A firm that builds machine-vision stations for loudspeaker makers needs a three-axis Cartesian robot on a frame that straddles a pallet conveyor. It moves a camera over finished loudspeakers, which are now checked by eye. The firm delivers about 50 stations a year into running lines, so each comes with its own 2,000 mm section of conveyor and a pallet.

The neighbouring sections fix two driven belts, 25 mm wide at 317 mm centres, with their tops 862 mm above the floor and 344 mm between the side guides. The line's 6 bar air main must pass through. A pallet carries four loudspeakers (140 mm across, 58 mm high, 44 mm magnet, 0.4 kg). The two to be inspected ride on top, with rims about 1,070 mm above the floor to suit hand loading next door; two more ride below. Both must be seen in the same light, from a lamp of up to 2 kg that the customer adds. Larger products will follow.

The site is dry, indoors and fenced, and its floor may be drilled. Drives and controller have their own cabinet. The maker has an ordinary machine builder's shop for machining, sheet work, welding, cutting and printing, and buys castings, mouldings, extrusions, boards and standard parts outside.

| Need | Target |
|---|---|
| Camera travel across / along / vertical | at least 370 / 280 / 190 mm |
| Payload | 3 kg |
| Move of 300 mm across, or 200 mm along or vertically | at most 0.6 s |
| Camera repeatability | 0.05 mm |
| Pallet position, stop to stop | within 0.2 mm |
| Free height over the upper loudspeakers | at least 240 mm |
| Depth left for the camera | at least 50 mm |
| Robot and frame, along x across x high | at most 1,100 x 900 x 2,100 mm |
| Station with loaded pallet | at most 90 kg |
| Power cut | camera stays up |
| Parts and assembly, without cabinet | €9,000 |

## Design

**What the moves ask of the drives**

At 0.5 g, 300 mm in 0.6 s needs about 0.64 m/s. A top speed of 0.5 m/s would take 0.3/0.5 + 0.5/4.9 = 0.70 s, which is too slow. So the axis across the line (X) gets 1 m/s. The axis along the line (Y) and the vertical one (Z) manage 200 mm in 0.50 s at 0.5 m/s.

The worst steady load is a collision: a stalled drive pushing at its peak on the tool plate. A full-speed run into X's bumpers is harder: 9.5 J over 7.5 mm, or 1.3 kN on average. Guides and arm joint must be worked out for it before release.

**Which axis carries which**

| Choice | Taken | Alternative | Why it loses |
|---|---|---|---|
| Support of the arm | one X module, arm overhanging along the line | bridge on two modules | a second 699 mm module to build and set parallel, against the €9,000 aim |
| Place of the long travel | on the frame | on the arm | 100 mm more overhang |
| Drive | ball screws, motors coupled directly | toothed belt | at 100 mm a turn, the rated 0.64 N m gives at most 40 N; X's 74 N would need a reducer to stay within the rating |
| Frame | slotted aluminium profile | steel tube, 3 mm wall | adds about 20 kg to 80 kg, over the limit |

The height limit lets the axes sit on top of the frame, where covers and screws are easy to reach. The Z body stays at one height and its slider moves, so the motor isn't lifted with the camera.

**Fitting the travel into the frame**

The frame is 880 x 640 mm and 1,450 mm high. Its opening across the line is 580 mm: 410 travel, 71 from Z's back to the tool face, 55 for the camera, 20 overrun at each end and 4 clearance. The tool face lies 154 mm in front of the arm's mounting plane, so the X module is set back and its tail overhangs the frame.

Travel along the line is 310 mm, and vertically 210 mm. Z's lower end stays 265 mm above the loudspeakers.

**Thrust, guides and the overhanging arm**

Moving masses are estimates. Thrust is torque x 2π x 0.9 / lead.

| Axis | Needs | Motor and screw | Rated / peak |
|---|---|---|---|
| X | 15 kg x 4.9 = 74 N | 200 W, lead 20 mm | 181 / 537 N |
| Y | 7 kg x 4.9 = 34 N | 100 W, lead 10 mm | 181 / 537 N |
| Z | 4 kg x 14.7 = 59 N | 100 W, lead 10 mm, brake | 181 / 537 N |

The margin also turns rotor and screw and overcomes friction. Two angular-contact bearings fix each screw at the motor end; the tail bearing floats.

At full reach the tool is 423 mm from the X carriage's centre. An X stall there twists the carriage with 537 x 0.423 = 227 N m. Its guide blocks are 62 mm apart on two rails, so each takes about 1.8 kN sideways, against a rating of 11.4 kN. With the tool low, the same push puts 537 x 0.196 = 105 N m on Y's two blocks, which bear 147 N m. A Y stall puts 537 x 0.06 = 32 N m on Z's single block, which bears at least 58 N m.

The arm plate is 12 mm thick and stands on edge on its foot. The push acts 166 mm below that joint: 89 N m. One row of screws in the plate's middle would have a 6 mm lever, hence 15 kN. A brace behind the plate adds a second row, 42 mm from the plate's front edge, which cuts this to about 2.1 kN over three M6.

Urethane bumpers end each travel. Two dowels locate each module. One sits in a round hole and the other in a slot, so their pitch may vary.

**Bringing both loudspeakers to the same light**

The pallet stops twice, 165 mm apart, which is the pitch of the upper pair. Each loudspeaker then stands at the same place under the lamp. A sensor finds a sight hole and stops the belts, and a guided air cylinder lifts two coned pins into hardened bushes. Bore 16 at 6 bar gives about 120 N. One pin is diamond-shaped to allow for pitch error. The bushes lie 10 mm off the pallet's middle, so a pallet turned round isn't taken.

**Pieces at 50 stations a year**

| Family | Material | Process and what it asks |
|---|---|---|
| Posts, beams, legs, ties | 6063-T6 | sawn slotted profile; square ends, cores tapped where screws enter |
| Module bodies and covers, conveyor rails | 6063-T6 | extruded; constant section, seats milled afterwards |
| Duct, accessory rail, straps | 6063-T6 | sawn stock, drilled |
| Carriages, bearing blocks, arm brackets, base plate | 6061-T6 | milled; related bores in one set-up |
| Trays, hood, decks, lids | 5052-H32 | laser cut, folded where needed |
| Bearing rings, loudspeaker hubs | 11SMnPb30 | turned |
| Pallet legs | beech | sawn; wood screws need only pilot holes |
| Arm cap | PA12 | printed; no mould at 50 a year |
| Belt guides | HDPE | sawn strip |
| Sensor boards | FR4 | etched and soldered |

The cost aim decides the sharing: Y and Z use one body section, so one die serves 100 bodies a year. Cut from solid 60 x 44 mm bar, about two thirds would become chips.

Bought parts include motors, screws, rails, couplings, bearings, gussets, feet, cable chains, pneumatics and sensors.

**Cables across two moving axes**

Four cables pass the Y chain and seven the X chain. The thickest, 6 mm, bends to 43 mm in the X chain, about 7 diameters, so chain-rated cable is needed. One board per axis gathers three Hall switches into one cable. The tool's own coiled lead takes up the Z travel.

**Assembly and service**

The saw leaves square edges inside the profile slots, which can cut fingers. So every sawn profile end is brushed by hand inside its slots before assembly.

1. Stand and anchor the conveyor, then fit duct, air main, belts and locator.
2. Build front and back portals, join them with cross beams, fit the gussets, level and anchor.
3. Build the modules on the bench.
4. Fit base plate, X, arm, Y and Z, in that order.
5. Fit chains, cables and hood, and set down the pallet.

Grease ports in the bodies are reached with the covers on. The X cover slides off after four screws.

**Check against the brief**

| Target | Verdict |
|---|---|
| Travel | met: 410 / 310 / 210 mm |
| Payload 3 kg | met by calculation for drives and guides, bumper stops excepted |
| Move times | to be tested: 0.50 s by calculation, but settling and the gentle last move come on top |
| Repeatability 0.05 mm | to be tested |
| Pallet within 0.2 mm | missed as drawn: 0.04 mm play at the pins, and 0.06 mm in the guide rods, which tilt turns into 0.20 mm at the bushes; needs a cylinder with closer guides, then to be tested |
| Free height | met: 265 mm |
| Camera depth | met: 55 mm with the X bumpers squeezed by 10 mm |
| Size | met: about 950 x 785 x 1,830 mm with feet and cables |
| Mass | met: about 80 kg, summed from the pieces |
| Power cut | met: Z's brake closes without power; 4 kg asks 0.06 N m, and such brakes hold the motor's rated 0.32 N m |
| €9,000 | not costed, so the pieces must be priced before release; served by the single X module, the shared section and sawn stock |
| Belts, guides, rim height | met: 25 mm belts at 317 mm centres, tops at 862 mm, guides 344 mm apart, pallet 340 mm wide, rims at 1,072 mm |
| Air main | passes; its narrowest bore is 10 mm, flow to be tested |
| Lamp | met: 326 mm rail beside the work; 2 kg held 370 mm out pulls only 0.24 kN on each of its two M6 |
| Larger products | open: the buyer must name their sizes; this pallet takes up to 165 mm across on top and 163 mm below, between its legs, and larger ones need another pallet |

Weak spots, which stay open:

- The frame has no diagonals, so pallets and hands pass freely. It may sway about 1 mm when X starts at 0.5 g, so the last move over the work must be gentle. If it doesn't settle to 0.05 mm in time, the frame needs bracing.
- Unanchored, the loaded frame would tip at an estimated 9°. The floor brackets aren't optional; their M8 wedge anchors aren't drawn and must be fitted on site.
- The slits beside the covers have no sealing band, which suits only a dry, clean site. The buyer must confirm that it's clean, or bands must be added.

design.py (build123d, millimetres) builds the pieces and their assembly, and ends with product, the parts list, where each made piece names the folder of its shop programs. Its other words: bodies: what moves as one, the first standing still; joins: how the copies of a body hold; joints: a tree, each at 0 in the pose drawn; loops: pins that close a linkage; couples: gears, screws, belts and cables; cables: drawn only; order: each copy with the way it comes from, and how far; show: about six seconds of the product at work; stands: false if it is held, hung or bolted down; carries: the load of its use; yearly: how many are made in a year; spec: the ratings, loads, sizes and flows of such a product; drives: what moves each axis; tools: tool points with their payload. Part 1 of 4:

FILE: design.py
"""Three-axis Cartesian robot on a four-post frame that straddles a pallet conveyor."""
import math
from itertools import product as combinations
from types import SimpleNamespace

from build123d import *


UP, DOWN, RIGHT, LEFT, BACK, FRONT = (0, 0, 1), (0, 0, -1), (1, 0, 0), (-1, 0, 0), (0, 1, 0), (0, -1, 0)
ON_BASE, HANGING = (Align.CENTER, Align.CENTER, Align.MIN), (Align.CENTER, Align.CENTER, Align.MAX)

# ISO metric threads, clearance holes and heads
PITCH = {2.5: 0.45, 3: 0.5, 4: 0.7, 5: 0.8, 6: 1, 8: 1.25, 12: 1.75}
TAP_DRILL = {3: 2.5, 4: 3.3, 5: 4.2, 6: 5, 8: 6.8, 12: 10.2}
CLEARANCE = {3: 3.4, 4: 4.5, 5: 5.5, 6: 6.6, 8: 9}
COARSE = {3: 4, 4: 5}  # holes in folded sheet take up the tolerance of its bends
COUNTERBORE = {3: 6, 4: 7.5, 5: 9.5, 6: 11, 8: 14}
CAP_HEAD = {2.5: (4.5, 2), 3: (5.5, 2.5), 4: (7, 3), 5: (8.5, 4), 6: (10, 5), 8: (13, 6)}  # ISO 4762: head, key
BUTTON_HEAD = {3: (5.7, 2), 4: (7.6, 2.5), 5: (9.5, 3), 6: (10.5, 4), 8: (14, 5)}  # ISO 7380: head, key
# Metal under the screws' heads
GRIP = SimpleNamespace(foot_plate=6.5, arm_foot=6, bracket=6.5, tool_plate=2.8, cable_box=24, arm_cap=5.5, brace_down=8, brace_across=10, motor_plug=4.5, tie=1.9, tag=0.8, washer=1.2, clip=3)
SHEET, BEND_R = 2, 2
BEND = SHEET + BEND_R

# Cut edges that a hand meets are broken in the programs or tumbled, and saw edges inside the profile slots are brushed by hand; the breaks are not drawn

# Slotted profiles: series 30, slot 8
BEAM, POST_W, PROFILE_R, CORE_D, CORE_THREAD, CORNER_D = 30, 60, 2, 6.8, 21, 3.2
HAMMER_T, HAMMER_NECK = 4.2, 1.6
SLOT_W, SLOT_LIP, SLOT_ROOM, SLOT_SIDE, SLOT_DEPTH = 8.2, 2.1, 16.5, 5.3, 9
PLUG_GRIP, RIB_W = 0.09, 0.9  # the ribs of plastic caps and bushes are sold 0.5 over size, and drawn as squeezed
KEY_HOLE = 6.5  # lets the key reach an end screw

# Frame
FRAME_L, FRAME_W = 880, 640
FRAME_H = 1450
FOOT_H, FOOT_TOP, FOOT_PLATE_T, FOOT_STUD_L, FOOT_NUT_H, LEG_THREAD = 28, 45, 15, 50, 6, 36
ANCHOR_H, ANCHOR_L, ANCHOR_T, ANCHOR_SCREWS, ANCHOR_X = 120, 60, 8, (78, 106), 32
PACKER_L, PACKER_T = 56, 10
POST_X, POST_Y, BEAM_Z = (FRAME_L - POST_W) / 2, (FRAME_W - BEAM) / 2, FRAME_H - BEAM / 2
POST_L, CROSS_L, END_X = FRAME_H - BEAM - FOOT_TOP - FOOT_PLATE_T, FRAME_W - 2 * BEAM, (FRAME_L - BEAM) / 2
SUPPORT_X, ACCESSORY_X = -302, 345  # inner cross beams
TIE_Z = 335
GUSSET, GUSSET_FLANGE, GUSSET_WEB, GUSSET_R, GUSSET_HOLES, GUSSET_TABS = 75, 5, 4, 4, (28, 56), (14, 68)
ACCESSORY_L, ACCESSORY_Y, ACCESSORY_WALL, RISER_L, RISER_T, RISER_PITCH = 326, -125, 2, 236, 12, 180
BASE_X, BASE_Y, BASE_T, BASE_SCREWS_Y = (-END_X - 9, SUPPORT_X + BEAM / 2), (-180, FRAME_W / 2), 15, (-150, 90, 260)

# Linear modules. In a module x runs from the motor end, y across
AXIS_H, COVER_T, FLOOR_SKIM, RAIL_W, DATUM_H, GREASE_PORT = 35, 2, 0.5, 15, 3, 5
# Urethane bumpers, in pairs. Unbraked from full speed, X brings 9.5 J and squeezes its pair 7.5 mm; Y brings 1.5 J and squeezes its pair 3.2 mm.
# Their room is the squeeze that carriage and rails allow
LONG_BUMPER = SimpleNamespace(name="Long bumper", d=12, long=20, peg=6, sunk=0, room=10, grams=3)
SHORT_BUMPER = SimpleNamespace(name="Short bumper", d=8, long=10, peg=4, sunk=5, pocket=10.5, room=5, grams=0.7)
RING_L, RING_NOSE, RING_PLAY, RING_LEAD_IN, FINE_PITCH, LOCK_NUT_L, LOCK_THREAD, PIN_HOLE = 9, 4, 0.4, 0.7, 1, 6.5, 7, 2.5
RING_TAPPED = 7.6  # the ring uses 4.3 of it; the rest is for the tap's lead
SWITCH_L, SWITCH_W, SWITCH_T, SWITCH_H, SWITCH_HOLES, HOME_OFFSET, MAGNET_D, MAGNET_T = 20, 10, 5, 28.5, 13, 50, 6, 3
SWITCH_REACH, LIMIT_MARGIN = 4, 2  # a switch answers this far from its middle; the limits trip this far beyond the stroke
# X has two magnets in a row, like poles down, so that its limits stay on while it runs into its bumpers
LARGE = SimpleNamespace(
    name="Large", width=126, height=68, side=55, wall=3.5, floor=4, seat=7, channel=61, cover=96, cover_lip=10, cover_edge=61, groove=26,
    ports=((58.5, 4.5), (60, 51)), mount_y=25, cover_screw_y=16, tail=14, tail_dowels=(50.5, 4), grease_z=31,
    overtravel=10, bumper=LONG_BUMPER, drive_bumpers=(12.5, 51.5), tail_bumpers=(30, 51.5),
    # size 15 profile rail and its guide block
    rails=(-38, 38), seat_play=0.5, rail_h=15, rail_waist=11, rail_pitch=60, rail_m=4, rail_sink=5.3, rail_screw=16,
    guide=(61.4, 34, 28), guide_steel=39.4, guide_gap=4.3, guide_holes=26, guide_thread=5, guide_screw=16, guide_grip=11.5,
    # carriage, and its pads that rise beside the cover
    nut_face=39, nose=55, belly=11, deck=60, pad_l=110, pad_y=56.5, pad_w=13, pad_top=78, pad_pitch=62, pad_m=6, dowel=5, magnets=(10, 18),
    # ball screw; nut to DIN 69051-5, with six M5; bearings (bore, outside, width)
    screw=15, collar=(17, 8), drive_end=10, nut=(28, 57), nut_flange=(48, 40, 10), nut_circle=38, nut_turn=90,
    nut_angles=(0, 45, 135, 180, 225, 315), nut_m=5, nut_screw=20, nut_grip=10, nipple_angle=247.5,
    bearing=(12, 28, 8), tail_bearing=(10, 26, 8), circlip=(9.6, 1), lock_nut=17, ring=(32, 22, 26.4),
    # servo flange 60: pilot 50, four M5 on a 70 circle, shaft 14 x 30
    motor=60, motor_flange=6.5, pilot=50, motor_circle=70, motor_m=5, motor_screw=16, motor_angles=(45, 135, 225, 315), shaft=(14, 30),
    block=76, block_wall=4, block_bore=34, block_screws=(24, 60), block_cover_x=7.5, window=28, coupling=(30, 30), clamp_m=3, clamp_y=10.5)
SMALL = SimpleNamespace(
    name="Small", width=60, height=58, side=44, wall=3.5, floor=6, seat=5, channel=36, cover=45, cover_lip=2, cover_edge=50, groove=38,
    ports=((25.5, 4.5), (25.5, 39.5)), mount_y=22, cover_screw_y=7, tail=9, tail_dowels=(22, 10), grease_z=17,
    overtravel=5, bumper=SHORT_BUMPER, drive_bumpers=(13.5, 49.5), tail_bumpers=(15, AXIS_H),
    # miniature size 15 rail and its long guide block
    rails=(0,), seat_play=0.1, rail_h=10, rail_waist=12.6, rail_pitch=40, rail_m=3, rail_sink=4.5, rail_screw=10,
    guide=(58.8, 32, 16), guide_steel=43.4, guide_gap=4, guide_holes=25, guide_thread=4, guide_screw=6, guide_grip=2.5,
    nut_face=24, nose=32, belly=21, deck=55, pad_l=60, pad_y=28.5, pad_w=10, pad_top=63, pad_pitch=40, pad_m=5, dowel=4, magnets=(0,),
    screw=12, collar=(12, 3), drive_end=6, nut=(24, 40), nut_flange=(40, 26, 8), nut_circle=32, nut_turn=0,
    nut_angles=(30, 150, 210, 330), nut_m=4, nut_screw=10, nut_grip=3.8, nipple_angle=180,
    bearing=(8, 22, 7), tail_bearing=(8, 16, 5), circlip=(7.6, 0.8), lock_nut=13, ring=(28, 16.5, 21.6),
    # servo flange 40: pilot 30, two M4 on a 46 circle, shaft 8 x 25
    motor=40, motor_flange=5, pilot=30, motor_circle=46, motor_m=4, motor_screw=12, motor_angles=(45, 225), shaft=(8, 25),
    block=62, block_wall=3, block_bore=30, block_screws=(20, 42), block_cover_x=53.5, window=22, coupling=(20, 20), clamp_m=2.5, clamp_y=6.7)
BLOCK_W, BLOCK_TOP, BLOCK_FLANGE, BLOCK_SCREW_Y, BLOCK_DOWELS, UNDERCUT, WINDOW_FLOOR, LEDGE_H = 40, 60, 12, 12, (8, 42), 15, 44, 14
WING_GAP, LEDGE_GAP, TONGUE_GAP = 1, 0.5, 0.2
FORK_W = BLOCK_W + 2 * LEDGE_GAP
X_NUT_PORT = (639, -13.5, 8)  # under the nut's grease nipple: x, y, diameter
LID_W, LID_Z, LID_SCREWS = 34, (12, 50), (12, 18)
INNER_RING = {(12, 28, 8): 17.1, (10, 26, 8): 15.1, (8, 22, 7): 12.5, (8, 16, 5): 10.6}
STATOR_L, PILOT_L, ROTOR_Z, BRAKE_L, BRAKE_DISC_D, BRAKE_DISC_Z, ENCODER_L, ENCODER_BACK, CODE_DISC_D = 50, 2.5, (-42, -10), 27, 28, (-60, -57), 18, 10, 24
MOTOR_PLUG, MOTOR_PLUG_SCREWS, MOTOR_PLUG_THREAD = (16, 39, 8), 32, 5
DOWEL_L, DOWEL_GRIP, DOWEL_LEAD_IN = 12, 0.02, 0.3
DOWEL_FLOAT = 1  # the room, each way, that a slot leaves the second dowel of a pair
JOURNAL_GRIP = 0.008  # k5 in the tail bearing


def axis_sizes(name, size, stroke, drawn, flange, brake, guides, back, **more):
    """One axis: its lengths follow from the stroke, from the carriage and from where the motor's flange lies."""
    end_room = size.overtravel + size.bumper.long - size.bumper.sunk
    home = flange + size.block + end_room + back
    end = home + stroke + size.nose + end_room
    rail_l = 5 * math.ceil((stroke + 2 * (size.overtravel + size.bumper.room) + guides[-1] - guides[0] + size.guide[0]) / 5)
    count = int((rail_l - 12) // size.rail_pitch) + 1
    shoulder = flange + size.block - size.block_wall
    return SimpleNamespace(
        name=name, size=size, stroke=stroke, drawn=drawn, flange=flange, brake=brake, guides=guides, back=back, **more, motor_l=STATOR_L + BRAKE_L * brake + ENCODER_L,
        joint=name.lower(), moves=f"{name} slide", rotor=f"{name} rotor", home=home, at=home + drawn, end=end, shoulder=shoulder, thread=end + 0.5 - shoulder,
        rail_l=rail_l, rail_x=home + (stroke + guides[0] + guides[-1]) / 2, rail_holes=[(k - (count - 1) / 2) * size.rail_pitch for k in range(count)],
        switches=[home + size.magnets[0] - LIMIT_MARGIN - SWITCH_REACH, *(home + size.magnets[-1] + x for x in (HOME_OFFSET, stroke + LIMIT_MARGIN + SWITCH_REACH))])


X = axis_sizes("X", LARGE, stroke=410, lead=20, drawn=243, flange=76, brake=False, carriage="Large carriage", guides=(-31, 31), back=8, grease_x=590,
               mounts=(240, 340, 540), dowels=((300, -12), (555, -12)), watts=200, torque=0.64, peak=1.9, grams=1000, on="frame")
Y = axis_sizes("Y", SMALL, stroke=310, lead=10, drawn=232, flange=73, brake=False, carriage="Long carriage", guides=(-60, 0), back=77, grease_x=487,
               mounts=(55, 190, 360, 530), dowels=((150, 13), (500, 13)), watts=100, torque=0.32, peak=0.95, grams=500, on=X.moves)
Z = axis_sizes("Z", SMALL, stroke=210, lead=10, drawn=108, flange=100, brake=True, carriage="Small carriage", guides=(0,), back=17, grease_x=350,
               mounts=(158, 248), dowels=((156, 13), (250, 13)), watts=100, torque=0.32, peak=0.95, grams=500, on=Y.moves)
PAYLOAD_KG = 3  # with it, at 0.5 g, the motors work at two thirds of their rated torque or less

# Brackets between the modules, and where the modules lie
X_ORIGIN, ARM_FOOT_T, ARM_START = (-350, -250, FRAME_H + BASE_T), 15, -459
ARM_PLATE_T, ARM_PLATE_FROM, ARM_SCREWS, ARM_DOWELS = 12, 46, (-40, 0, 40), (-28, 28)
BRACE, BRACE_ROW, BRACE_SCREWS = (40, 96, 30), 42, ((-15, 15), (8, 22))  # its row of screws lies 36 behind the plate's
ARM_Y, ARM_Z = X_ORIGIN[1] + X.at, X_ORIGIN[2] + LARGE.pad_top + ARM_FOOT_T + SMALL.width / 2
ARM_CAP_L, ARM_CAP_WALL, ARM_CAP_PANEL = 10, 3, 1
BRACKET_H, BRACKET_T = 106, 20
TOOL_L, TOOL_T, TOOL_HOLES, TOOL_DOWELS = 100, 8, (70, 30), 50  # a tool may be 55 deep and still clear the front beam
TOOL_SKIRT = SMALL.pad_top - SMALL.side - 2
WORLD = Plane.XY
X.plane = Plane(X_ORIGIN, BACK, UP)
Y.plane = Plane((ARM_START, ARM_Y, ARM_Z), RIGHT, FRONT)
Z.plane = Plane((ARM_START + Y.at, ARM_Y - SMALL.pad_top - BRACKET_T, ARM_Z + sum(Z.mounts) / 2), DOWN, FRONT)

# Cable chains, 40 x 21 inside
LINK, LINK_H, LINK_W, LINK_ROOM, LINK_BAR, LINK_PIN, LINK_SEAT, LINK_SCREWS = 35, 25, 50, 40, 2, 6, 13, (10, 20)
LINK_LANES = [5.5 * k for k in range(-3, 4)]
LINK_DISC, LINK_PLAY, LINK_SAG = 20, 0.08, 0.7  # LINK_SAG: degrees past straight at which the outer shoulders meet
X_TRAY_Y, X_TRAY_W, X_TRAY_SCREWS = (-130, 150), 68, (-110, 0, 110)  # the X chain
X_BRACKET_W, X_BRACKET_L, X_BRACKET_T, X_BRACKET_H, X_BRACKET_SCREWS = 40, 88, 6, 23, 24
Y_TRAY_L, Y_TRAY_FRONT, Y_TRAY_DROP, TRAY_SCREW_Y, TRAY_SCREWS, HOOD_SCREWS = 560, 43, 26, 15, (215, 380, 510), (80, 140)
HOOD_L, HOOD_H, HOOD_LIP, HOOD_GAP, HOOD_BACK_HOLE, HOOD_END_HOLE, HOOD_NOTCH = 171, 52, 14, 2, (114, 57), 54, 22
BOX_X, BOX_DEPTH, BOX_POCKET, BOX_SCREWS, BOX_TOP_SCREWS, BOX_EXIT = (7, 63), 38, (18, 54, 55, 35), ((12.5, 58.5), 12), (20, (-12, -28)), -31.5
CHAIN_PLATE_X, CHAIN_PLATE_Y, CHAIN_PLATE_T = (-58, 70), (40, 94), 4
X_CHAIN = SimpleNamespace(axis=X, radius=43, links=11, free=(2, 7), reach=-53, way=-1, plane=Plane((-475, 110, FRAME_H - BEAM + SHEET + LINK_SEAT), FRONT, UP))
Y_CHAIN = SimpleNamespace(axis=Y, radius=69, links=17, free=(8, 13), reach=240, way=1, plane=Plane((-262, ARM_Y - 16, ARM_Z + SMALL.width / 2 + SHEET + LINK_SEAT), RIGHT, UP))

# Cables, grommets (hole, bore, flange) and sensor boards
POWER_D, ENCODER_D, SENSOR_D, TOOL_CABLE_D, EARTH_D, LEAD_D, TAG_L, CONTACT_WASHER_D, LOOSE_END = 6, 5, 4, 5, 3, 2, 16, 16, (126, 1368)
SMALL_GROMMET, LARGE_GROMMET = (12, 8, 16), (25, 19, 31)  # slit, and put round the cables once the plugs have passed the hole
MOTOR_LEAD_Y, X_SENSOR_EXIT = 3.5, (49.5, 40)
LEAD_RISE, X_LEAD_LANES, LEAD_LANES, Y_LEAD_HOLE, Z_LEAD_HOLE = 3.5, (0, 8, 10.5), (SWITCH_H, 21, 18.5), (16, 24, 17), (46.5, -20.4)
LEAD_Y = SMALL.width / 2 - SMALL.wall - LEAD_RISE
BUSH_D, BUSH_BORE, BUSH_L, BOX_BUSH = 12, 10, 6, (25, -SMALL.width / 2, -28.7)  # a five-pole JST PH plug passes the hole
BOARD_L, BOARD_W, BOARD_T, BOARD_R, BOARD_HOLES, BOARD_HOLE_D, SPACER_L = 52, 24, 1.6, 3, 44, 3.2, 8
SWITCH_SOCKETS, CABLE_SOCKET, SOCKET_PITCH, PLUG_TOP = ((11, -7), (0, -7), (-11, -7)), (0, 7), 2, 8  # JST PH
LAMPS, SIGHT_D, SIGHT_DROP = [(x + 5.4, 1) for x, _ in SWITCH_SOCKETS], 7.5, 3.5
X.board, Y.board, Z.board = Plane((36, 42.5, LARGE.seat), RIGHT, UP), Plane((50, SMALL.width / 2 + SHEET, 7), RIGHT, BACK), Plane((31, 0, 0), FRONT, DOWN)
SIDE_TIES, SIDE_TIE_H, SIDE_BUNDLE, COIL_BUNDLE, COIL_Y, EARTH_Y = (60, 290), 5.5, 19, 34, -80, -195
PLUG_D, PLUG_L, PLUG_BODY = 14, 40, 12  # M12 cable plug
TOOL_CLIP, TOOL_SOCKET_RISE = (58.5, -SMALL.width / 2, -22), 17  # on the cable box

# Conveyor section, cut from a longer line; its two belts run on to the pulleys and the drive at the ends of the line
CONVEYOR_L, CONVEYOR_X, CONVEYOR_TOP, LEG_PITCH, LEG_Y, LEG = 2000, 60, 881, 1560, 185, 40
TRACK_W, TRACK_H, TRACK_LIP, TRACK_STEP, TRACK_WALL, TRACK_FLOOR = 60, 100, 33, 21, 3, 6
TRACK_Z, TRACK_INNER = CONVEYOR_TOP - TRACK_H, LEG / 2 - TRACK_W
BELT_W, BELT_T, BELT_GUIDE_T, BELT_GUIDE_Z = 25, 2, 12, 43
BELT_GUIDE_SCREWS = [250 * (k - 3.5) for k in range(8)]
LEG_L, LEG_TIE_L = CONVEYOR_TOP - TRACK_H - FOOT_TOP, 2 * LEG_Y - LEG
DUCT, DUCT_WALL, DUCT_Y, DUCT_Z, OUTLET_X, OUTLET_L, OUTLET_PITCH = 60, 3, -132, 678, 245, 86, 60
DUCT_TIE_Z = DUCT_Z - (DUCT + BEAM) / 2
PIPE_D, PIPE_WALL, PIPE_Z, PIPE_DROP, UPPER_PIPE, LOWER_PIPE, BRANCH_X, SLEEVE_X = 16, 2, 524, 26, (-940, -180), (-335, 1060), -345, -870
FITTING_D, AIR_PORT, CLIP_BAND = 24, 10, 1.4
PIPE_Y = LEG / 2 - LEG_Y + PIPE_D / 2 + CLIP_BAND
HOSE_D, RISING_X = 4, SimpleNamespace(sensor=395, hose=425, valve=465)  # two leads and a hose rise from the duct to the front rail
TAP_H, DUCT_EXIT_X, LINE_BUNDLE, LINE_TIE_X = 16, 1000, 9, BELT_GUIDE_SCREWS[3]

# Pallet locator: the belts stop when the sensor finds a sight hole, and a guided cylinder lifts two coned pins into the pallet's bushes
LOCATOR_X, LOCATOR_Y, LOCATOR_LIFT, STRAP, STRAP_SCREWS, PIN_BAR, PIN_PITCH = -150, 10, 10, (60, 400, 10), 36, (30, 230, 10), 200
CYLINDER, CYLINDER_HOLES, ROD_PLATE, ROD_PLATE_HOLES, CYLINDER_RODS, CYLINDER_PORTS = (30, 64, 43), (22, 56), (25, 62, 8), (16, 54), ((-23, 10), (0, 8), (23, 10)), (11, 30)
ROD_TOP = 56 + LOCATOR_LIFT
PIN_D, PIN_H, PIN_CONE, PIN_TIP, PIN_SHANK, LOCATING_BUSH_D, SIGHT_HOLE = 10, 14, 4, 4.5, 6, 15, 8
VALVE, VALVE_Y, VALVE_HOLES, VALVE_OUTLETS, VALVE_EXHAUSTS, VALVE_COIL_L = (27, 60, 18), -95, (4, 16), 19, 32, 36
PORT_THREAD, FITTING_H = 5, 16.7
THROTTLE_FLATS, THROTTLE_BODY_H, THROTTLE_H = 8, 14, 24
EYE, EYE_Y, EYE_HOLES, EYE_LENS = (11, 31, 20), 70, 25.4, 3

# Pallet
PALLET_L, PALLET_W, PALLET_R, PALLET_X, LOWER_DECK_T, UPPER_DECK_T = 400, 340, 18, -20, 8, 4
PALLET_LEG, PALLET_LEG_R, PALLET_LEG_H, PALLET_LEG_PITCH = 35, 1.5, 120, (354, 290)
LOWER_HUBS, UPPER_HUBS = ((-85, -95), (95, -55)), ((-5, 20), (160, 20))
HUB_D, HUB_H, HUB_BORE, HUB_DEPTH, HUB_RELIEF, HUB_THREAD, HUB_CHAMFER = 54, 35, 44.4, 15, 20, 13.5, 1
HUB_LEAD_IN, HUB_LEAD_ANGLE = 8, 15
HUB_MOUTH = HUB_BORE + 2 * HUB_LEAD_IN * math.tan(math.radians(HUB_LEAD_ANGLE))
PALLET_INDEX = UPPER_HUBS[1][0] - UPPER_HUBS[0][0]  # the pallet stops twice, with each upper loudspeaker at the same place
PALLET_STOPS = [LOCATOR_X - PALLET_X + k * PALLET_INDEX for k in range(2)]
SPEAKER_D, SPEAKER_H, SPEAKER_MAGNET = 140, 58, 44


# ---------------------------------------------------------------- features
def both(half):
    return (-half, half)


def spots(*coordinates):
    """Every point that the given x, y and z values make."""
    return list(combinations(*(c if isinstance(c, (tuple, list)) else (c,) for c in coordinates)))


def mirrored(half):
    """A closed outline from its right half."""
    return [*half, *((-u, v) for u, v in reversed(half) if u)]


def outline(corners, mode=Mode.ADD):
    """A polygon in the open sketch."""
    area = sum(a[0] * b[1] - b[0] * a[1] for a, b in zip(corners, [*corners[1:], corners[0]]))
    Polygon(*(corners if area > 0 else corners[::-1]), align=None, mode=mode)


def block(x, y, z, mode=Mode.ADD):
    """A box between two values on each axis."""
    with Locations(tuple(sum(span) / 2 for span in (x, y, z))):
        Box(*(abs(b - a) for a, b in (x, y, z)), mode=mode)


def rod(d, start, end, mode=Mode.ADD):
    """A cylinder on the z axis."""
    with Locations((0, 0, (start + end) / 2)):
        Cylinder(d / 2, abs(end - start), mode=mode)


def hole(points, way, d, depth, end="through", tap=None, fit=None, deep=None, mouth=None):
    """Holes in a face that looks toward way. They end "through", in the drill's "point" or "flat", and are tapped or sized H7 as far as deep."""
    with Locations(*(Plane(point, z_dir=way) for point in points)):
        Cylinder(d / 2, depth, align=HANGING, mode=Mode.SUBTRACT)
        if tap or fit:
            Cylinder((tap or fit) / 2, deep or depth, align=HANGING, mode=Mode.SUBTRACT)
        if mouth:
            Cone(d / 2, mouth / 2, (mouth - d) / 2, align=HANGING, mode=Mode.SUBTRACT)
        if end == "point":
            with Locations((0, 0, -depth)):
                Cone(0, d / 2, 0.3 * d, align=HANGING, mode=Mode.SUBTRACT)


def tapped(points, way, m, deep, through=False):
    hole(points, way, TAP_DRILL[m], deep if through else deep + 3 * PITCH[m], "through" if through else "point", tap=m, deep=deep)


def reamed(points, way, d, deep, through=False, tight=False, spare=1):
    hole(points, way, d - 0.2, deep if through else deep + spare, "through" if through else "point", fit=d - DOWEL_GRIP * tight, deep=deep, mouth=d + 2 * DOWEL_LEAD_IN)


def dowel_slot(point, way, along, d, deep, through):
    """A slot that fits a dowel by its flanks, with a lead-in."""
    face = Plane(point, along, way)
    with BuildSketch(face) as slot:
        SlotCenterToCenter(2 * DOWEL_FLOAT, d)
    extrude(slot.sketch, amount=-deep, mode=Mode.SUBTRACT)
    with BuildSketch(face) as mouth:
        SlotCenterToCenter(2 * DOWEL_FLOAT, d + 2 * DOWEL_LEAD_IN)
    extrude(mouth.sketch, amount=-DOWEL_LEAD_IN, taper=45, mode=Mode.SUBTRACT)


def dowel_seats(points, way, d, deep, through=False):
    """Slips over two dowels: a reamed hole locates the piece, and a slot that points at the hole keeps it from turning, whatever their pitch."""
    first, second = points
    reamed([first], way, d, deep, through)
    dowel_slot(second, way, (Vector(second) - Vector(first)).normalized(), d, deep if through else deep + 1, through)


def bored(point, way, d, deep, end="flat"):
    hole([point], way, d - 0.5, deep, end, fit=d, mouth=d + 1)


def counterbored(points, way, m, thick, under_head):
    hole(points, way, COUNTERBORE[m], thick - under_head, "flat")
    hole([tuple(Vector(point) - Vector(way) * (thick - under_head)) for point in points], way, CLEARANCE[m], under_head)


def countersunk(points, way, m, thick):
    hole(points, way, CLEARANCE[m], thick, mouth=2.24 * m)  # ISO 10642


def flange(middle, way, width, height, side=1):
    """A flange of the sheet that lies on z = 0: bent from the edge whose middle is given, up (side 1) or down, to a height over all."""
    across = Vector(way).cross(Vector(0, 0, side))
    with BuildSketch(Plane((*middle, SHEET / 2 - side * SHEET / 2), way, across)) as section:
        with Locations((0, BEND)):
            Circle(BEND)
            Circle(BEND_R, mode=Mode.SUBTRACT)
        Rectangle(BEND, BEND, align=Align.MIN, mode=Mode.INTERSECT)
        with Locations((BEND_R, BEND)):
            Rectangle(SHEET, height - BEND, align=Align.MIN)
    extrude(section.sketch, amount=width / 2, both=True)


def notch(point, way, d, neck):
    """A grommet's hole in a hanging flange, open to the flange's edge."""
    with BuildSketch(Plane(point, DOWN, way)) as keyhole:
        Circle(d / 2)
        Rectangle(4 * d, neck, align=(Align.MIN, Align.CENTER))
    extrude(keyhole.sketch, amount=-SHEET, mode=Mode.SUBTRACT)


def on_circle(x, circle, angles):
    """Points round a module's screw."""
    return [(x, circle / 2 * math.cos(math.radians(a)), AXIS_H + circle / 2 * math.sin(math.radians(a))) for a in angles]


# ---------------------------------------------------------------- frame
def slotted_section(cell, cells=1):
    """A slot 8 profile of one or two square cells, each with an M8 core."""
    face, centres = cell / 2, [(k - (cells - 1) / 2) * cell for k in range(cells)]
    floor_w = SLOT_ROOM / 2 - (SLOT_DEPTH - SLOT_SIDE)
    slot = mirrored([(floor_w, face - SLOT_DEPTH), (SLOT_ROOM / 2, face - SLOT_SIDE), (SLOT_ROOM / 2, face - SLOT_LIP), (SLOT_W / 2, face - SLOT_LIP), (SLOT_W / 2, face)])
    sides = [*combinations(centres, (0, 180)), (centres[0], 90), (centres[-1], 270)]
    corner = CORNER_D + (cell - BEAM) * 0.4
    with BuildSketch() as section:
        RectangleRounded(cell * cells, cell, PROFILE_R)
        with Locations(*(Location((x, 0, 0), (0, 0, turn)) for x, turn in sides)):
            outline(slot, Mode.SUBTRACT)
        with Locations(*((x, 0) for x in centres)):
            Circle(CORE_D / 2, mode=Mode.SUBTRACT)
        with GridLocations(cell * cells - corner - 3.6, cell - corner - 3.6, 2, 2):
            Circle(corner / 2, mode=Mode.SUBTRACT)
        if cells == 2:
            outline(mirrored([(4.7, -12.9), (4.7, -8.8), (9, -4.5), (9, 4.5), (4.7, 8.8), (4.7, 12.9)]), Mode.SUBTRACT)
    return section.sketch


def make_post():
    with BuildPart() as post:
        extrude(slotted_section(BEAM, 2), amount=POST_L)
        tapped(spots(both(BEAM / 2), 0, POST_L), UP, 8, CORE_THREAD)
        tapped(spots(both(BEAM / 2), 0, 0), DOWN, 8, CORE_THREAD)
    return post.part


def make_long_beam():
    with BuildPart() as beam:
        extrude(Plane.YZ * slotted_section(BEAM), amount=FRAME_L / 2, both=True)
        hole(spots([*both(END_X), *both(END_X - BEAM)], 0, BEAM / 2 - SLOT_DEPTH), UP, KEY_HOLE, BEAM - 2 * SLOT_DEPTH)
        hole(spots([*both(END_X), SUPPORT_X, ACCESSORY_X], BEAM / 2 - SLOT_DEPTH, 0), BACK, KEY_HOLE - 0.5, BEAM - 2 * SLOT_DEPTH)
    return beam.part


def make_cross_beam(length=CROSS_L):
    with BuildPart() as beam:
        extrude(Plane.XZ * slotted_section(BEAM), amount=length / 2, both=True)
        tapped([(0, length / 2, 0)], BACK, 8, CORE_THREAD)
        tapped([(0, -length / 2, 0)], FRONT, 8, CORE_THREAD)
    return beam.part


def make_foot_plate():
    with BuildPart() as plate:
        with BuildSketch():
            RectangleRounded(POST_W, BEAM, PROFILE_R)
        extrude(amount=FOOT_PLATE_T)
        counterbored(spots(both(BEAM / 2), 0, 0), DOWN, 8, FOOT_PLATE_T, GRIP.foot_plate)
        tapped([(0, 0, 0)], DOWN, 12, FOOT_PLATE_T, through=True)
    return plate.part


def make_anchor_bracket():
    """Holds a post or a conveyor leg to the floor; its screws slide in the slot while the feet are levelled."""
    with BuildPart() as bracket:
        with BuildSketch():
            outline([(0, 0), (ANCHOR_L, 0), (ANCHOR_L, ANCHOR_T), (ANCHOR_T, ANCHOR_T), (ANCHOR_T, ANCHOR_H), (0, ANCHOR_H)])
        extrude(amount=BEAM / 2, both=True)
        hole(spots(0, ANCHOR_SCREWS, 0), LEFT, CLEARANCE[6], ANCHOR_T)
        hole([(ANCHOR_X, 0, 0)], FRONT, CLEARANCE[8], ANCHOR_T)  # for an M8 wedge anchor
    return bracket.part


def make_anchor_packer():
    """Sets an anchor bracket off a conveyor leg, clear of the foot."""
    with BuildPart() as packer:
        block((-PACKER_T, 0), (ANCHOR_H - PACKER_L, ANCHOR_H), both(BEAM / 2))
        hole(spots(0, ANCHOR_SCREWS, 0), RIGHT, CLEARANCE[6], PACKER_T)
    return packer.part


def make_accessory_rail():
    with BuildPart() as rail:
        with BuildSketch(Plane.XZ):
            Rectangle(BEAM, BEAM)
            Rectangle(BEAM - 2 * ACCESSORY_WALL, BEAM - 2 * ACCESSORY_WALL, mode=Mode.SUBTRACT)
        extrude(amount=ACCESSORY_L / 2, both=True)
        hole(spots(0, both(RISER_PITCH / 2), BEAM / 2), UP, COUNTERBORE[6], ACCESSORY_WALL)
        hole(spots(0, both(RISER_PITCH / 2), -BEAM / 2), DOWN, CLEARANCE[6], ACCESSORY_WALL)
    return rail.part


def make_riser():
    with BuildPart() as riser:
        Box(BEAM, RISER_L, RISER_T, align=ON_BASE)
        hole(spots(0, both(RISER_PITCH / 2), RISER_T), UP, CLEARANCE[6], RISER_T)
    return riser.part


def make_base_plate():
    """Lies under the X module, in its coordinates."""
    with BuildPart() as plate:
        block([y - X_ORIGIN[1] for y in BASE_Y], [X_ORIGIN[0] - x for x in BASE_X], (-BASE_T, 0))
        fillet(plate.edges().filter_by(Axis.Z), 3)
        counterbored(spots([y - X_ORIGIN[1] for y in BASE_SCREWS_Y], [X_ORIGIN[0] - x for x in (-END_X, SUPPORT_X)], 0), UP, 6, BASE_T, GUSSET_FLANGE)
        tapped(spots(X.mounts, both(LARGE.mount_y), 0), UP, 5, BASE_T, through=True)
        reamed([(*at, 0) for at in X.dowels], UP, LARGE.dowel, DOWEL_L - LARGE.floor, tight=True)
        hole([point for point in switch_screws(X) if point[0] < BASE_Y[1] - X_ORIGIN[1]], UP, CLEARANCE[8], BASE_T)  # the switches' screws come out here
    return plate.part


# ---------------------------------------------------------------- linear modules
def port_spots(size, x):
    """Where the end plates are screwed to a body."""
    return [(x, side * y, z) for y, z in size.ports for side in (-1, 1)]


def nut_spots(size, x):
    return on_circle(x, size.nut_circle, [size.nut_turn + a for a in size.nut_angles])


def pair_spots(x, place):
    """Two points of an end face, one at each side."""
    return spots(x, both(place[0]), place[1])


def guide_spots(axis, z):
    offsets = both(axis.size.guide_holes / 2)
    return spots([x + d for x in axis.guides for d in offsets], [y + d for y in axis.size.rails for d in offsets], z)


def pad_spots(size, z):
    return spots(both(size.pad_pitch / 2), both(size.pad_y), z)


def cover_spots(axis):
    return spots((axis.flange + axis.size.block_cover_x, axis.end + axis.size.tail / 2), both(axis.size.cover_screw_y), axis.size.height)


def switch_seats(axis):
    """The places on the body's outside behind the switches, the way they look, and the wall there."""
    if axis is X:
        return spots(axis.switches, 0, 0), DOWN, LARGE.floor
    return spots(axis.switches, -SMALL.width / 2, SWITCH_H), FRONT, SMALL.wall


def switch_screws(axis):
    return [(x + along, y, z) for x, y, z in switch_seats(axis)[0] for along in both(SWITCH_HOLES / 2)]


def rail_flanks(size):
    """The shoulders of the rail seats. The one at +y locates its rail; a second rail is set parallel by the carriage."""
    return size.rails[0] - RAIL_W / 2 - size.seat_play, size.rails[-1] + RAIL_W / 2


def body_section(size):
    """The extruded channel, with a line along each side and ribs for the end screws."""
    side, inner, channel = size.width / 2, size.width / 2 - size.wall, size.channel / 2
    outside = [(side - 1, 0), (side, 1), (side, size.groove - 1.5), (side - 0.8, size.groove - 0.7), (side - 0.8, size.groove + 0.7), (side, size.groove + 1.5), (side, size.side - 1), (side - 1, size.side)]
    if size is LARGE:
        inside = [(side - 6, size.side), (side - 6, size.side - 8), (inner, size.side - 11), (inner, LEDGE_H + 1), (side - 7, LEDGE_H - 2), (side - 7, size.seat + 1), (channel, size.seat + 1)]
    else:
        inside = [(side - 8, size.side), (side - 8, size.side - 8), (inner, size.side - 10), (inner, LEDGE_H), (channel, LEDGE_H)]
    with BuildSketch(Plane.YZ.offset(SHEET)) as section:
        outline(mirrored([*outside, *inside, (channel, size.floor + FLOOR_SKIM)]))
    return section.sketch


def make_body(axis):
    """Rails, drive block and tail block all stand on milled faces or dowels. Guide blocks and nut are driven to the grease ports, and greased with the cover on."""
    size = axis.size
    _, way, wall = switch_seats(axis)
    with BuildPart() as body:
        extrude(body_section(size), amount=axis.end - SHEET)
        block((0, axis.end), both(size.channel / 2), (size.floor, size.floor + FLOOR_SKIM), Mode.SUBTRACT)
        block((0, axis.end), rail_flanks(size), (size.seat, size.seat + 1), Mode.SUBTRACT)
        tapped(spots([axis.rail_x + x for x in axis.rail_holes], size.rails, 0), DOWN, size.rail_m, size.seat, through=True)
        countersunk(spots([axis.flange + x for x in size.block_screws], both(BLOCK_SCREW_Y), 0), DOWN, 4, size.floor)
        countersunk(switch_screws(axis), way, 3, wall)
        tapped(port_spots(size, SHEET), LEFT, 3, 7)
        tapped(port_spots(size, axis.end), RIGHT, 3, 9)
        reamed(pair_spots(axis.end, size.tail_dowels), RIGHT, SMALL.dowel, DOWEL_L / 2 + 0.5, tight=True, spare=0)
        dowel_seats([(*at, 0) for at in axis.dowels], DOWN, size.dowel, size.floor, through=True)
        for way in (FRONT, BACK)[:len(size.rails)]:  # grease ports
            hole([(axis.grease_x, way[1] * size.width / 2, size.grease_z)], way, GREASE_PORT, size.wall)
        board = [axis.board.origin.X + x for x in both(BOARD_HOLES / 2)]
        if axis is X:
            hole(spots(axis.mounts, both(size.mount_y), 0), DOWN, CLEARANCE[5], size.floor)
            hole([(*X_NUT_PORT[:2], 0)], DOWN, X_NUT_PORT[2], size.floor)
            dowel_seats(spots([axis.flange + x for x in BLOCK_DOWELS], 0, 0), DOWN, size.dowel, size.floor, through=True)
            tapped(spots(board, axis.board.origin.Y, 0), DOWN, 3, size.seat, through=True)
            tapped(spots(SIDE_TIES, size.width / 2, SIDE_TIE_H), BACK, 4, 7.2)
        else:
            tapped(spots(axis.mounts, both(size.mount_y), 0), DOWN, 5, LEDGE_H, through=True)
            hole([(axis.grease_x, -size.width / 2, AXIS_H)], FRONT, GREASE_PORT, 8)
        if axis is Y:
            chain_x, chain_z = Y_CHAIN.plane.origin.X - ARM_START - LINK + LINK_SCREWS[0], ARM_Y - Y_CHAIN.plane.origin.Y
            tapped([*spots(board, size.width / 2, axis.board.origin.Z), (chain_x, size.width / 2, chain_z - LINK_SCREWS[1] / 2)], BACK, 3, 7)
            tapped([(chain_x, size.width / 2, chain_z + LINK_SCREWS[1] / 2)], BACK, 3, size.wall, through=True)
            hole([(Y_LEAD_HOLE[0], size.width / 2, Y_LEAD_HOLE[1])], BACK, Y_LEAD_HOLE[2], size.wall, "flat")
        if axis is Z:
            tapped(spots(axis.board.origin.X, both(BOARD_HOLES / 2), 0), DOWN, 3, 7.5)
            tapped(spots(BOX_SCREWS[0], both(BOX_SCREWS[1]), 0), DOWN, 4, size.floor, through=True)
            hole([(*Z_LEAD_HOLE, 0)], DOWN, BUSH_D, LEDGE_H)
    return body.part


def make_x_body():
    return make_body(X)


def make_y_body():
    return make_body(Y)


def make_z_body():
    return make_body(Z)


def make_cover(axis):
    """With its four screws out it slides off over the tail block, under what the carriage bears; on Y, hood and cap come off first."""
    size = axis.size
    side, top, line = size.cover / 2, size.height, size.cover / 2 - 10
    with BuildPart() as cover:
        with BuildSketch(Plane.YZ.offset(SHEET)):
            outline(mirrored([(side - size.cover_lip, top - COVER_T), (side - size.cover_lip, size.cover_edge), (side, size.cover_edge), (side, top - 1.5), (side - 1.5, top), (line + 1, top), (line, top - 0.4), (line - 1, top)]))
        extrude(amount=axis.end + size.tail - SHEET)
        hole(cover_spots(axis), UP, CLEARANCE[3], COVER_T)
    return cover.part


def make_x_cover():
    return make_cover(X)


def make_y_cover():
    return make_cover(Y)


def make_z_cover():
    return make_cover(Z)


def bumper_seats(bumper, points, way, thick=None):
    """Holes for the bumpers' pegs, blind or through a thickness. A sunk bumper has a pocket with room to bulge."""
    floors = [tuple(Vector(point) - Vector(way) * bumper.sunk) for point in points]
    if bumper.sunk:
        hole(points, way, bumper.pocket, bumper.sunk, "flat")
    hole(floors, way, bumper.peg, *((thick - bumper.sunk, "through") if thick else (bumper.peg + 0.5, "point")))


def make_drive_block(size):
    """Motor pilot, coupling room, ring thread and bearing seat on one axis."""
    top, seat_end = size.height - COVER_T, size.block - size.block_wall
    seat = seat_end - 2 * size.bearing[2]
    room = 0 if size is SMALL else 3.5
    with BuildPart() as drive:
        if size is LARGE:
            block((0, size.block), both(BLOCK_W / 2), (size.floor, BLOCK_TOP))
            block((0, BLOCK_FLANGE), both(size.motor / 2), (size.floor, top))
        else:
            block((0, size.block), both(BLOCK_W / 2), (LEDGE_H + LEDGE_GAP, top))
            block((0, size.block), both(size.channel / 2 - LEDGE_GAP), (size.floor, top))
            block((0, size.block), both(RAIL_W / 2), (size.seat + TONGUE_GAP, top))  # the tongue lies against the shoulder that locates the rail
            block((size.block - UNDERCUT, size.block), both(BLOCK_W), (0, size.belly + 1), Mode.SUBTRACT)  # the guide block runs in under the bearings
        with BuildSketch(Plane.XY.offset(WINDOW_FLOOR)):  # window for the coupling's screws
            with Locations((size.shaft[1], 0)):
                RectangleRounded(size.coupling[1] + 1, size.window, 4.5)
        extrude(amount=top, mode=Mode.SUBTRACT)
        if size is LARGE:
            bored((0, 0, AXIS_H), LEFT, size.pilot, room)
            hole([(room, 0, AXIS_H)], LEFT, size.block_bore, seat - RING_L - room, "flat")
            reamed(spots(BLOCK_DOWELS, 0, size.floor), DOWN, size.dowel, DOWEL_L - size.floor, tight=True)
        else:
            bored((0, 0, AXIS_H), LEFT, size.pilot, seat - RING_L)
        hole([(seat - RING_L, 0, AXIS_H)], LEFT, size.ring[0] - FINE_PITCH, RING_L + 0.2, "flat", tap=size.ring[0], deep=RING_TAPPED)
        bored((seat + 0.2, 0, AXIS_H), LEFT, size.bearing[1], seat_end - seat - 0.2)
        hole([(seat_end, 0, AXIS_H)], LEFT, size.ring[1], size.block_wall)
        tapped(on_circle(0, size.motor_circle, size.motor_angles), LEFT, size.motor_m, BLOCK_FLANGE if size is LARGE else 8.5, through=size is LARGE)
        tapped(spots(size.block_screws, both(BLOCK_SCREW_Y), size.floor), DOWN, 4, 13.5 - size.floor)
        tapped(spots(size.block_cover_x, both(size.cover_screw_y), top), UP, 3, 7)
        bumper_seats(size.bumper, pair_spots(size.block, size.drive_bumpers), RIGHT)
    return drive.part


def make_large_drive_block():
    return make_drive_block(LARGE)


def make_small_drive_block():
    return make_drive_block(SMALL)


def make_bearing_ring(size):
    """Screws into the drive block and clamps the outer rings; its nose is at z = RING_L."""
    thread, bore, pins = size.ring
    nose = (size.bearing[1] - RING_PLAY) / 2
    with BuildPart() as ring:
        with BuildSketch(Plane.XZ):
            outline([(bore / 2, 0), (thread / 2, 0), (thread / 2, RING_L - RING_NOSE - RING_LEAD_IN), (thread / 2 - RING_LEAD_IN, RING_L - RING_NOSE), (nose, RING_L - RING_NOSE), (nose, RING_L), (bore / 2, RING_L)])
        revolve(axis=Axis.Z)
        hole(spots(both(pins / 2), 0, 0), DOWN, PIN_HOLE, 3, "point")  # for a pin spanner
    return ring.part


def make_large_bearing_ring():
    return make_bearing_ring(LARGE)


def make_small_bearing_ring():
    return make_bearing_ring(SMALL)


def make_tail_block(size):
    top, neck = size.height - COVER_T, size.cover / 2 - size.cover_lip - 0.5
    with BuildPart() as tail:
        with BuildSketch(Plane.YZ) as face:
            outline(mirrored([(size.width / 2 - 1, 0), (size.width / 2, 1), (size.width / 2, size.side - 1), (size.width / 2 - 1, size.side), (neck, size.side), (neck, top)]))
            fillet([v for v in face.vertices() if abs(abs(v.X) - neck) < 0.01 and abs(v.Y - size.side) < 0.01], 5.5)
        extrude(amount=size.tail)
        bored((size.tail, 0, AXIS_H), RIGHT, size.tail_bearing[1], size.tail, "through")  # the outer ring floats
        hole(port_spots(size, size.tail), RIGHT, CLEARANCE[3], size.tail)
        dowel_seats(pair_spots(size.tail, size.tail_dowels), RIGHT, SMALL.dowel, size.tail, through=True)
        bumper_seats(size.bumper, pair_spots(0, size.tail_bumpers), LEFT, size.tail)
        tapped(spots(size.tail, both(LID_SCREWS[0]), LID_SCREWS[1]), RIGHT, 3, 5.5)
        tapped(spots(size.tail / 2, both(size.cover_screw_y), top), UP, 3, 7)
    return tail.part


def make_large_tail_block():
    return make_tail_block(LARGE)


def make_small_tail_block():
    return make_tail_block(SMALL)


def make_bearing_lid():
    """Keeps fingers and dirt from the screw's turning end."""
    with BuildPart() as lid:
        with BuildSketch():
            with Locations((0, sum(LID_Z) / 2)):
                RectangleRounded(LID_W, LID_Z[1] - LID_Z[0], 5)
        extrude(amount=SHEET)
        hole(spots(both(LID_SCREWS[0]), LID_SCREWS[1], SHEET), UP, CLEARANCE[3], SHEET)
    return lid.part


def make_carriage(axis):
    """Sits on the guide blocks, with a shoulder against their side at +y, and centres the ball nut; two pads reach out through the slits beside the cover."""
    size, flank = axis.size, BLOCK_W / 2 - 0.5
    sole, wing, pad_in, pad_out = size.seat + size.guide[2], size.side + 1, size.pad_y - size.pad_w / 2, size.pad_y + size.pad_w / 2
    datum, nut_l = abs(size.rails[-1] - size.guide[1] / 2), size.nut[1] - size.nut_flange[2]
    with BuildPart() as carriage:
        block((-axis.back, size.nut_face), (-flank, max(flank, datum)), (size.belly, size.deck))
        for side in (-1, 1):
            block(both(size.pad_l / 2), (side * pad_in, side * pad_out), (wing, size.pad_top))
        if size is LARGE:
            block(both(size.pad_l / 2), both(size.width / 2 - 7), (sole, size.deck))
            for span in ((-size.pad_l, -axis.back), (size.nut_face, size.pad_l)):  # one fork passes the drive block, the other takes the nut's flange
                block(span, both(FORK_W / 2), (0, size.pad_top), Mode.SUBTRACT)
            hole(spots(size.magnets, 0, size.belly), DOWN, MAGNET_D + 0.1, MAGNET_T, "flat")
            bored((size.nut_face, 0, AXIS_H), RIGHT, size.nut[0], nut_l, "through")
        else:
            block((-axis.back, size.nut_face), (datum, flank), (sole - DATUM_H, sole))
            with BuildSketch(Plane.XY.offset(wing)) as wings:  # through the slits
                Rectangle(size.pad_l, 2 * pad_out)
                if axis.back > size.pad_l / 2:
                    Rectangle(axis.back, 2 * flank, align=(Align.MAX, Align.CENTER))
                    fillet(wings.vertices().group_by(Axis.X)[1].sort_by(Axis.Y)[1:3], 5.5)
                with Locations((-axis.back - size.pad_l / 2, 0), (size.nut_face + size.pad_l / 2, 0)):
                    RectangleRounded(size.pad_l, 2 * pad_in, 5.5, mode=Mode.SUBTRACT)
            extrude(amount=size.cover_edge - WING_GAP - wing)
            hole(spots(size.magnets, -flank, SWITCH_H), FRONT, MAGNET_D + 0.1, MAGNET_T, "point")
            bored((size.nut_face, 0, AXIS_H), RIGHT, size.nut[0], nut_l + 1)
            hole([(size.nut_face - nut_l - 1, 0, AXIS_H)], RIGHT, size.screw + 3, size.nut_face + axis.back - nut_l - 1)
        counterbored(guide_spots(axis, size.pad_top), UP, size.rail_m, size.pad_top - sole, size.guide_grip)
        tapped(pad_spots(size, size.pad_top), UP, size.pad_m, 2 * size.pad_m + 1)
        reamed(spots(0, both(size.pad_y), size.pad_top), UP, size.dowel, DOWEL_L / 2, tight=True)
        tapped(nut_spots(size, size.nut_face), RIGHT, size.nut_m, size.nut_screw - size.nut_grip + 2)
    return carriage.part


def make_large_carriage():
    return make_carriage(X)


def make_long_carriage():
    return make_carriage(Y)


def make_small_carriage():
    return make_carriage(Z)


def end_outline(size):
    outline(mirrored([(size.width / 2 - 1, 0), (size.width / 2, 1), (size.width / 2, size.side), (size.cover / 2, size.height)]))


def make_end_plate(size):
    with BuildPart() as plate:
        with BuildSketch():
            end_outline(size)
        extrude(amount=SHEET)
        hole([(y, z, SHEET) for _, y, z in port_spots(size, 0)], UP, CLEARANCE[3], SHEET)
        hole([(0, AXIS_H, SHEET)], UP, LARGE_GROMMET[0], SHEET)
        if size is LARGE:
            hole([(*X_SENSOR_EXIT, SHEET)], UP, SMALL_GROMMET[0], SHEET)
    return plate.part


def make_large_end_plate():
    return make_end_plate(LARGE)


def make_small_end_plate():
    return make_end_plate(SMALL)


def make_arm_cap():
    """Closes the arm over its tail bearing; its outer face is at z = ARM_CAP_L."""
    with BuildPart() as cap:
        with BuildSketch():
            end_outline(SMALL)
        extrude(amount=ARM_CAP_L)
        with BuildSketch():
            with Locations((0, SMALL.height - ARM_CAP_WALL)):
                RectangleRounded(SMALL.channel, SMALL.height - LID_SCREWS[1] - 3 * ARM_CAP_WALL, 4, align=(Align.CENTER, Align.MAX))
        extrude(amount=ARM_CAP_L - ARM_CAP_WALL, mode=Mode.SUBTRACT)
        with BuildSketch(Plane.XY.offset(ARM_CAP_L)):  # sunk panel
            with Locations((0, SMALL.height / 2)):
                RectangleRounded(SMALL.channel, SMALL.height - 16, 3)
        extrude(amount=-ARM_CAP_PANEL, mode=Mode.SUBTRACT)
        hole([(y, z, ARM_CAP_L) for _, y, z in port_spots(SMALL, 0)], UP, KEY_HOLE, ARM_CAP_L)  # round the tail block's screws
        counterbored(spots(both(LID_SCREWS[0]), LID_SCREWS[1], ARM_CAP_L), UP, 3, ARM_CAP_L, GRIP.arm_cap)
    return cap.part


# ---------------------------------------------------------------- brackets
def make_arm_foot():
    """Lies on the X carriage's pads and carries the arm plate."""
    plate_x = ARM_PLATE_T / 2
    with BuildPart() as foot:
        with BuildSketch():
            RectangleRounded(LARGE.pad_l, LARGE.width, 3)
        extrude(amount=ARM_FOOT_T)
        counterbored(pad_spots(LARGE, ARM_FOOT_T), UP, 6, ARM_FOOT_T, GRIP.arm_foot)
        dowel_seats(spots(0, both(LARGE.pad_y), 0), DOWN, LARGE.dowel, ARM_FOOT_T, through=True)
        reamed(spots(plate_x, ARM_DOWELS, ARM_FOOT_T), UP, LARGE.dowel, DOWEL_L / 2, tight=True)
        counterbored(spots(plate_x, ARM_SCREWS, 0), DOWN, 6, ARM_FOOT_T, GRIP.arm_foot)
        tapped(spots(BRACE_ROW, ARM_SCREWS, ARM_FOOT_T), UP, 6, ARM_FOOT_T, through=True)
        tapped(spots(both(X_BRACKET_SCREWS / 2), LARGE.width / 2, ARM_FOOT_T / 2), BACK, 4, 7.5)
    return foot.part


def make_arm_brace():
    """Stands on the foot behind the arm plate. Screwed to both, it gives their joint a second row of screws against the tool's overhang."""
    deep, wide, high = BRACE
    with BuildPart() as brace:
        block((ARM_PLATE_T, ARM_PLATE_T + deep), both(wide / 2), (0, high))
        counterbored(spots(BRACE_ROW, ARM_SCREWS, high), UP, 6, high, GRIP.brace_down)
        counterbored(spots(ARM_PLATE_T + deep, *BRACE_SCREWS), RIGHT, 6, deep, GRIP.brace_across)
    return brace.part

def make_arm_plate():
    """Backs the Y module, in its coordinates."""
    middle, edge = X_ORIGIN[0] - ARM_START, -SMALL.width / 2
    with BuildPart() as plate:
        block((ARM_PLATE_FROM, Y.end + SMALL.tail + ARM_CAP_L), (edge, -edge - BEND_R), (-ARM_PLATE_T, 0))
        counterbored(spots(Y.mounts, both(SMALL.mount_y), -ARM_PLATE_T), DOWN, 5, ARM_PLATE_T, GRIP.bracket)
        tapped(spots(TRAY_SCREWS + HOOD_SCREWS, TRAY_SCREW_Y, -ARM_PLATE_T), DOWN, 4, ARM_PLATE_T, through=True)
        tapped(spots([middle + x for x in ARM_SCREWS], edge, -ARM_PLATE_T / 2), FRONT, 6, 12)
        dowel_seats(spots([middle + x for x in ARM_DOWELS], edge, -ARM_PLATE_T / 2), FRONT, LARGE.dowel, DOWEL_L / 2)
        tapped(spots([middle + x for x in BRACE_SCREWS[0]], [edge + y for y in BRACE_SCREWS[1]], -ARM_PLATE_T), DOWN, 6, ARM_PLATE_T, through=True)
        reamed([(*at, 0) for at in Y.dowels], UP, SMALL.dowel, DOWEL_L / 2, tight=True)
    return plate.part


def make_z_bracket():
    """Lies on the Y carriage's pads; the Z module hangs on its two dowels and is screwed to it from behind."""
    with BuildPart() as bracket:
        with BuildSketch():
            RectangleRounded(SMALL.width, BRACKET_H, 3)
        extrude(amount=BRACKET_T)
        with BuildSketch(Plane.XY.offset(BRACKET_T)):  # lightening pocket
            RectangleRounded(24, BRACKET_H - 20, 8.5)
        extrude(amount=-BRACKET_T / 2, mode=Mode.SUBTRACT)
        counterbored(pad_spots(SMALL, BRACKET_T), UP, 5, BRACKET_T, GRIP.bracket)
        dowel_seats(spots(0, both(SMALL.pad_y), 0), DOWN, SMALL.dowel, BRACKET_T / 2, through=True)
        counterbored(spots(both(SMALL.mount_y), both((Z.mounts[1] - Z.mounts[0]) / 2), 0), DOWN, 5, BRACKET_T, GRIP.bracket)
        reamed([(y, sum(Z.mounts) / 2 - x, BRACKET_T) for x, y in Z.dowels], UP, SMALL.dowel, DOWEL_L / 2, tight=True)
    return bracket.part


def make_tool_plate():
    """The Z slider: it lies on the carriage's pads, and its skirts reach round the cover."""
    with BuildPart() as plate:
        with BuildSketch(Plane.XY.offset(-TOOL_SKIRT)):
            RectangleRounded(TOOL_L, 2 * SMALL.pad_y + SMALL.pad_w + 2, 2)
        extrude(amount=TOOL_SKIRT + TOOL_T)
        block(both(TOOL_L), both(SMALL.pad_y - SMALL.pad_w / 2), (-TOOL_SKIRT, 0), Mode.SUBTRACT)
        block(both(SMALL.pad_l / 2 + 0.3), both(TOOL_L), (-TOOL_SKIRT, 0), Mode.SUBTRACT)
        counterbored(pad_spots(SMALL, TOOL_T), UP, 5, TOOL_T, GRIP.tool_plate)
        dowel_seats(spots(0, both(SMALL.pad_y), TOOL_T), UP, SMALL.dowel, TOOL_T, through=True)
        reamed(spots(both(TOOL_DOWELS / 2), 0, TOOL_T), UP, SMALL.dowel, TOOL_T, through=True)
        tapped(spots(both(TOOL_HOLES[0] / 2), both(TOOL_HOLES[1] / 2), TOOL_T), UP, 5, TOOL_T, through=True)
    return plate.part


# ---------------------------------------------------------------- cable ways
def chain_screws(chain, moving):
    """Where the screws of a chain's fixed or moving end meet its seat."""
    x, z = (chain.reach - LINK + LINK_SCREWS[0], 2 * chain.radius + LINK_SEAT) if moving else (LINK_SCREWS[0] - LINK, -LINK_SEAT)
    return [chain.plane.from_local_coords(point) for point in spots(x, both(LINK_SCREWS[1] / 2), z)]


X_TRAY_AT = Vector(-FRAME_L / 2, 0, FRAME_H - BEAM)
X_BRACKET_AT = Vector(X_ORIGIN[0] - LARGE.width / 2, X_ORIGIN[1] + X.at, chain_screws(X_CHAIN, True)[0].Z)
X_BRACKET_RISE = X_ORIGIN[2] + LARGE.pad_top + ARM_FOOT_T / 2 - X_BRACKET_AT.Z
Y_TRAY_AT = Vector(ARM_START, ARM_Y, ARM_Z + SMALL.width / 2)
HOOD_AT = Y_TRAY_AT + Vector(0, 0, HOOD_H - SHEET)
CHAIN_PLATE_AT = Z.plane.from_local_coords((BOX_X[0], 0, 0))
TOOL_SOCKET_AT = Vector(TOOL_CLIP) + Vector(-TOOL_SOCKET_RISE, -PLUG_BODY / 2 - CLIP_BAND, PLUG_BODY)


def make_x_tray():
    with BuildPart() as tray:
        block((BEND - X_TRAY_W, -BEND), X_TRAY_Y, (0, SHEET))
        flange((-BEND, 0), RIGHT, X_TRAY_Y[1] - X_TRAY_Y[0], BEAM - 2)
        flange((BEND - X_TRAY_W, 0), LEFT, X_TRAY_Y[1] - X_TRAY_Y[0], BEAM - 2)
        hole(spots(0, X_TRAY_SCREWS, BEAM / 2), RIGHT, CLEARANCE[6], SHEET)
        hole(spots(-X_TRAY_W, X_TRAY_SCREWS, BEAM / 2), LEFT, KEY_HOLE, SHEET)
        hole([tuple(point - X_TRAY_AT) for point in chain_screws(X_CHAIN, False)], UP, CLEARANCE[3], SHEET)
    return tray.part


def make_x_chain_bracket():
    with BuildPart() as bracket:
        block((-X_BRACKET_L, 0), both(X_BRACKET_W / 2), (0, X_BRACKET_T))
        fillet(bracket.edges().filter_by(Axis.Z).group_by(Axis.X)[0], 4)
        block((-X_BRACKET_T, 0), both(X_BRACKET_W / 2), (0, X_BRACKET_H))
        hole(spots(0, both(X_BRACKET_SCREWS / 2), X_BRACKET_RISE), RIGHT, CLEARANCE[4], X_BRACKET_T)
        tapped([tuple(point - X_BRACKET_AT) for point in chain_screws(X_CHAIN, True)], DOWN, 3, X_BRACKET_T, through=True)
    return bracket.part


def make_y_tray():
    """Lies on the arm and is screwed to the arm plate's back."""
    with BuildPart() as tray:
        block((BEND, BEND + Y_TRAY_L), (-Y_TRAY_FRONT, ARM_PLATE_T - BEND_R), (0, SHEET))
        fillet(tray.edges().filter_by(Axis.Z).group_by(Axis.Y)[0], 3)
        flange((BEND + Y_TRAY_L / 2, ARM_PLATE_T - BEND_R), BACK, Y_TRAY_L, Y_TRAY_DROP, -1)
        hole(spots(TRAY_SCREWS + HOOD_SCREWS, ARM_PLATE_T + SHEET, TRAY_SCREW_Y - SMALL.width / 2), BACK, COARSE[4], SHEET)
        hole([tuple(point - Y_TRAY_AT) for point in chain_screws(Y_CHAIN, False)], UP, COARSE[3], SHEET)
        hole(spots([Y.board.origin.X + x for x in both(BOARD_HOLES / 2)], -Y.board.origin.Z, 0), DOWN, COARSE[3], SHEET)
        hole([(Y_LEAD_HOLE[0], -Y_LEAD_HOLE[1], 0)], DOWN, SMALL_GROMMET[0], SHEET)
    return tray.part


def make_hood():
    """Covers the Y motor, its board and the cables on their way between the two chains; it lifts off the cables."""
    front, back, axis_z = -SMALL.height - HOOD_GAP - SHEET, ARM_PLATE_T + 2 * SHEET, ARM_Z - HOOD_AT.Z
    with BuildPart() as hood:
        block((BEND, HOOD_L - BEND), (front + BEND, back - BEND), (0, SHEET))
        flange((BEND, (front + back) / 2), LEFT, back - front - 2 * BEND, HOOD_H - 1, -1)
        flange((HOOD_L - BEND, (front + back) / 2), RIGHT, back - front - 2 * BEND, HOOD_LIP, -1)
        flange((HOOD_L / 2, back - BEND), BACK, HOOD_L - 2 * BEND, HOOD_H + Y_TRAY_DROP - SHEET, -1)
        flange((HOOD_L / 2, front + BEND), FRONT, HOOD_L - 2 * BEND, HOOD_H + SMALL.width, -1)
        hole(spots(HOOD_SCREWS, back, axis_z + TRAY_SCREW_Y), BACK, COARSE[4], SHEET)
        notch((HOOD_BACK_HOLE[0], back, axis_z + HOOD_BACK_HOLE[1]), BACK, LARGE_GROMMET[0], HOOD_NOTCH)
        notch((0, -AXIS_H, axis_z + HOOD_END_HOLE), LEFT, LARGE_GROMMET[0], HOOD_NOTCH)
    return hood.part
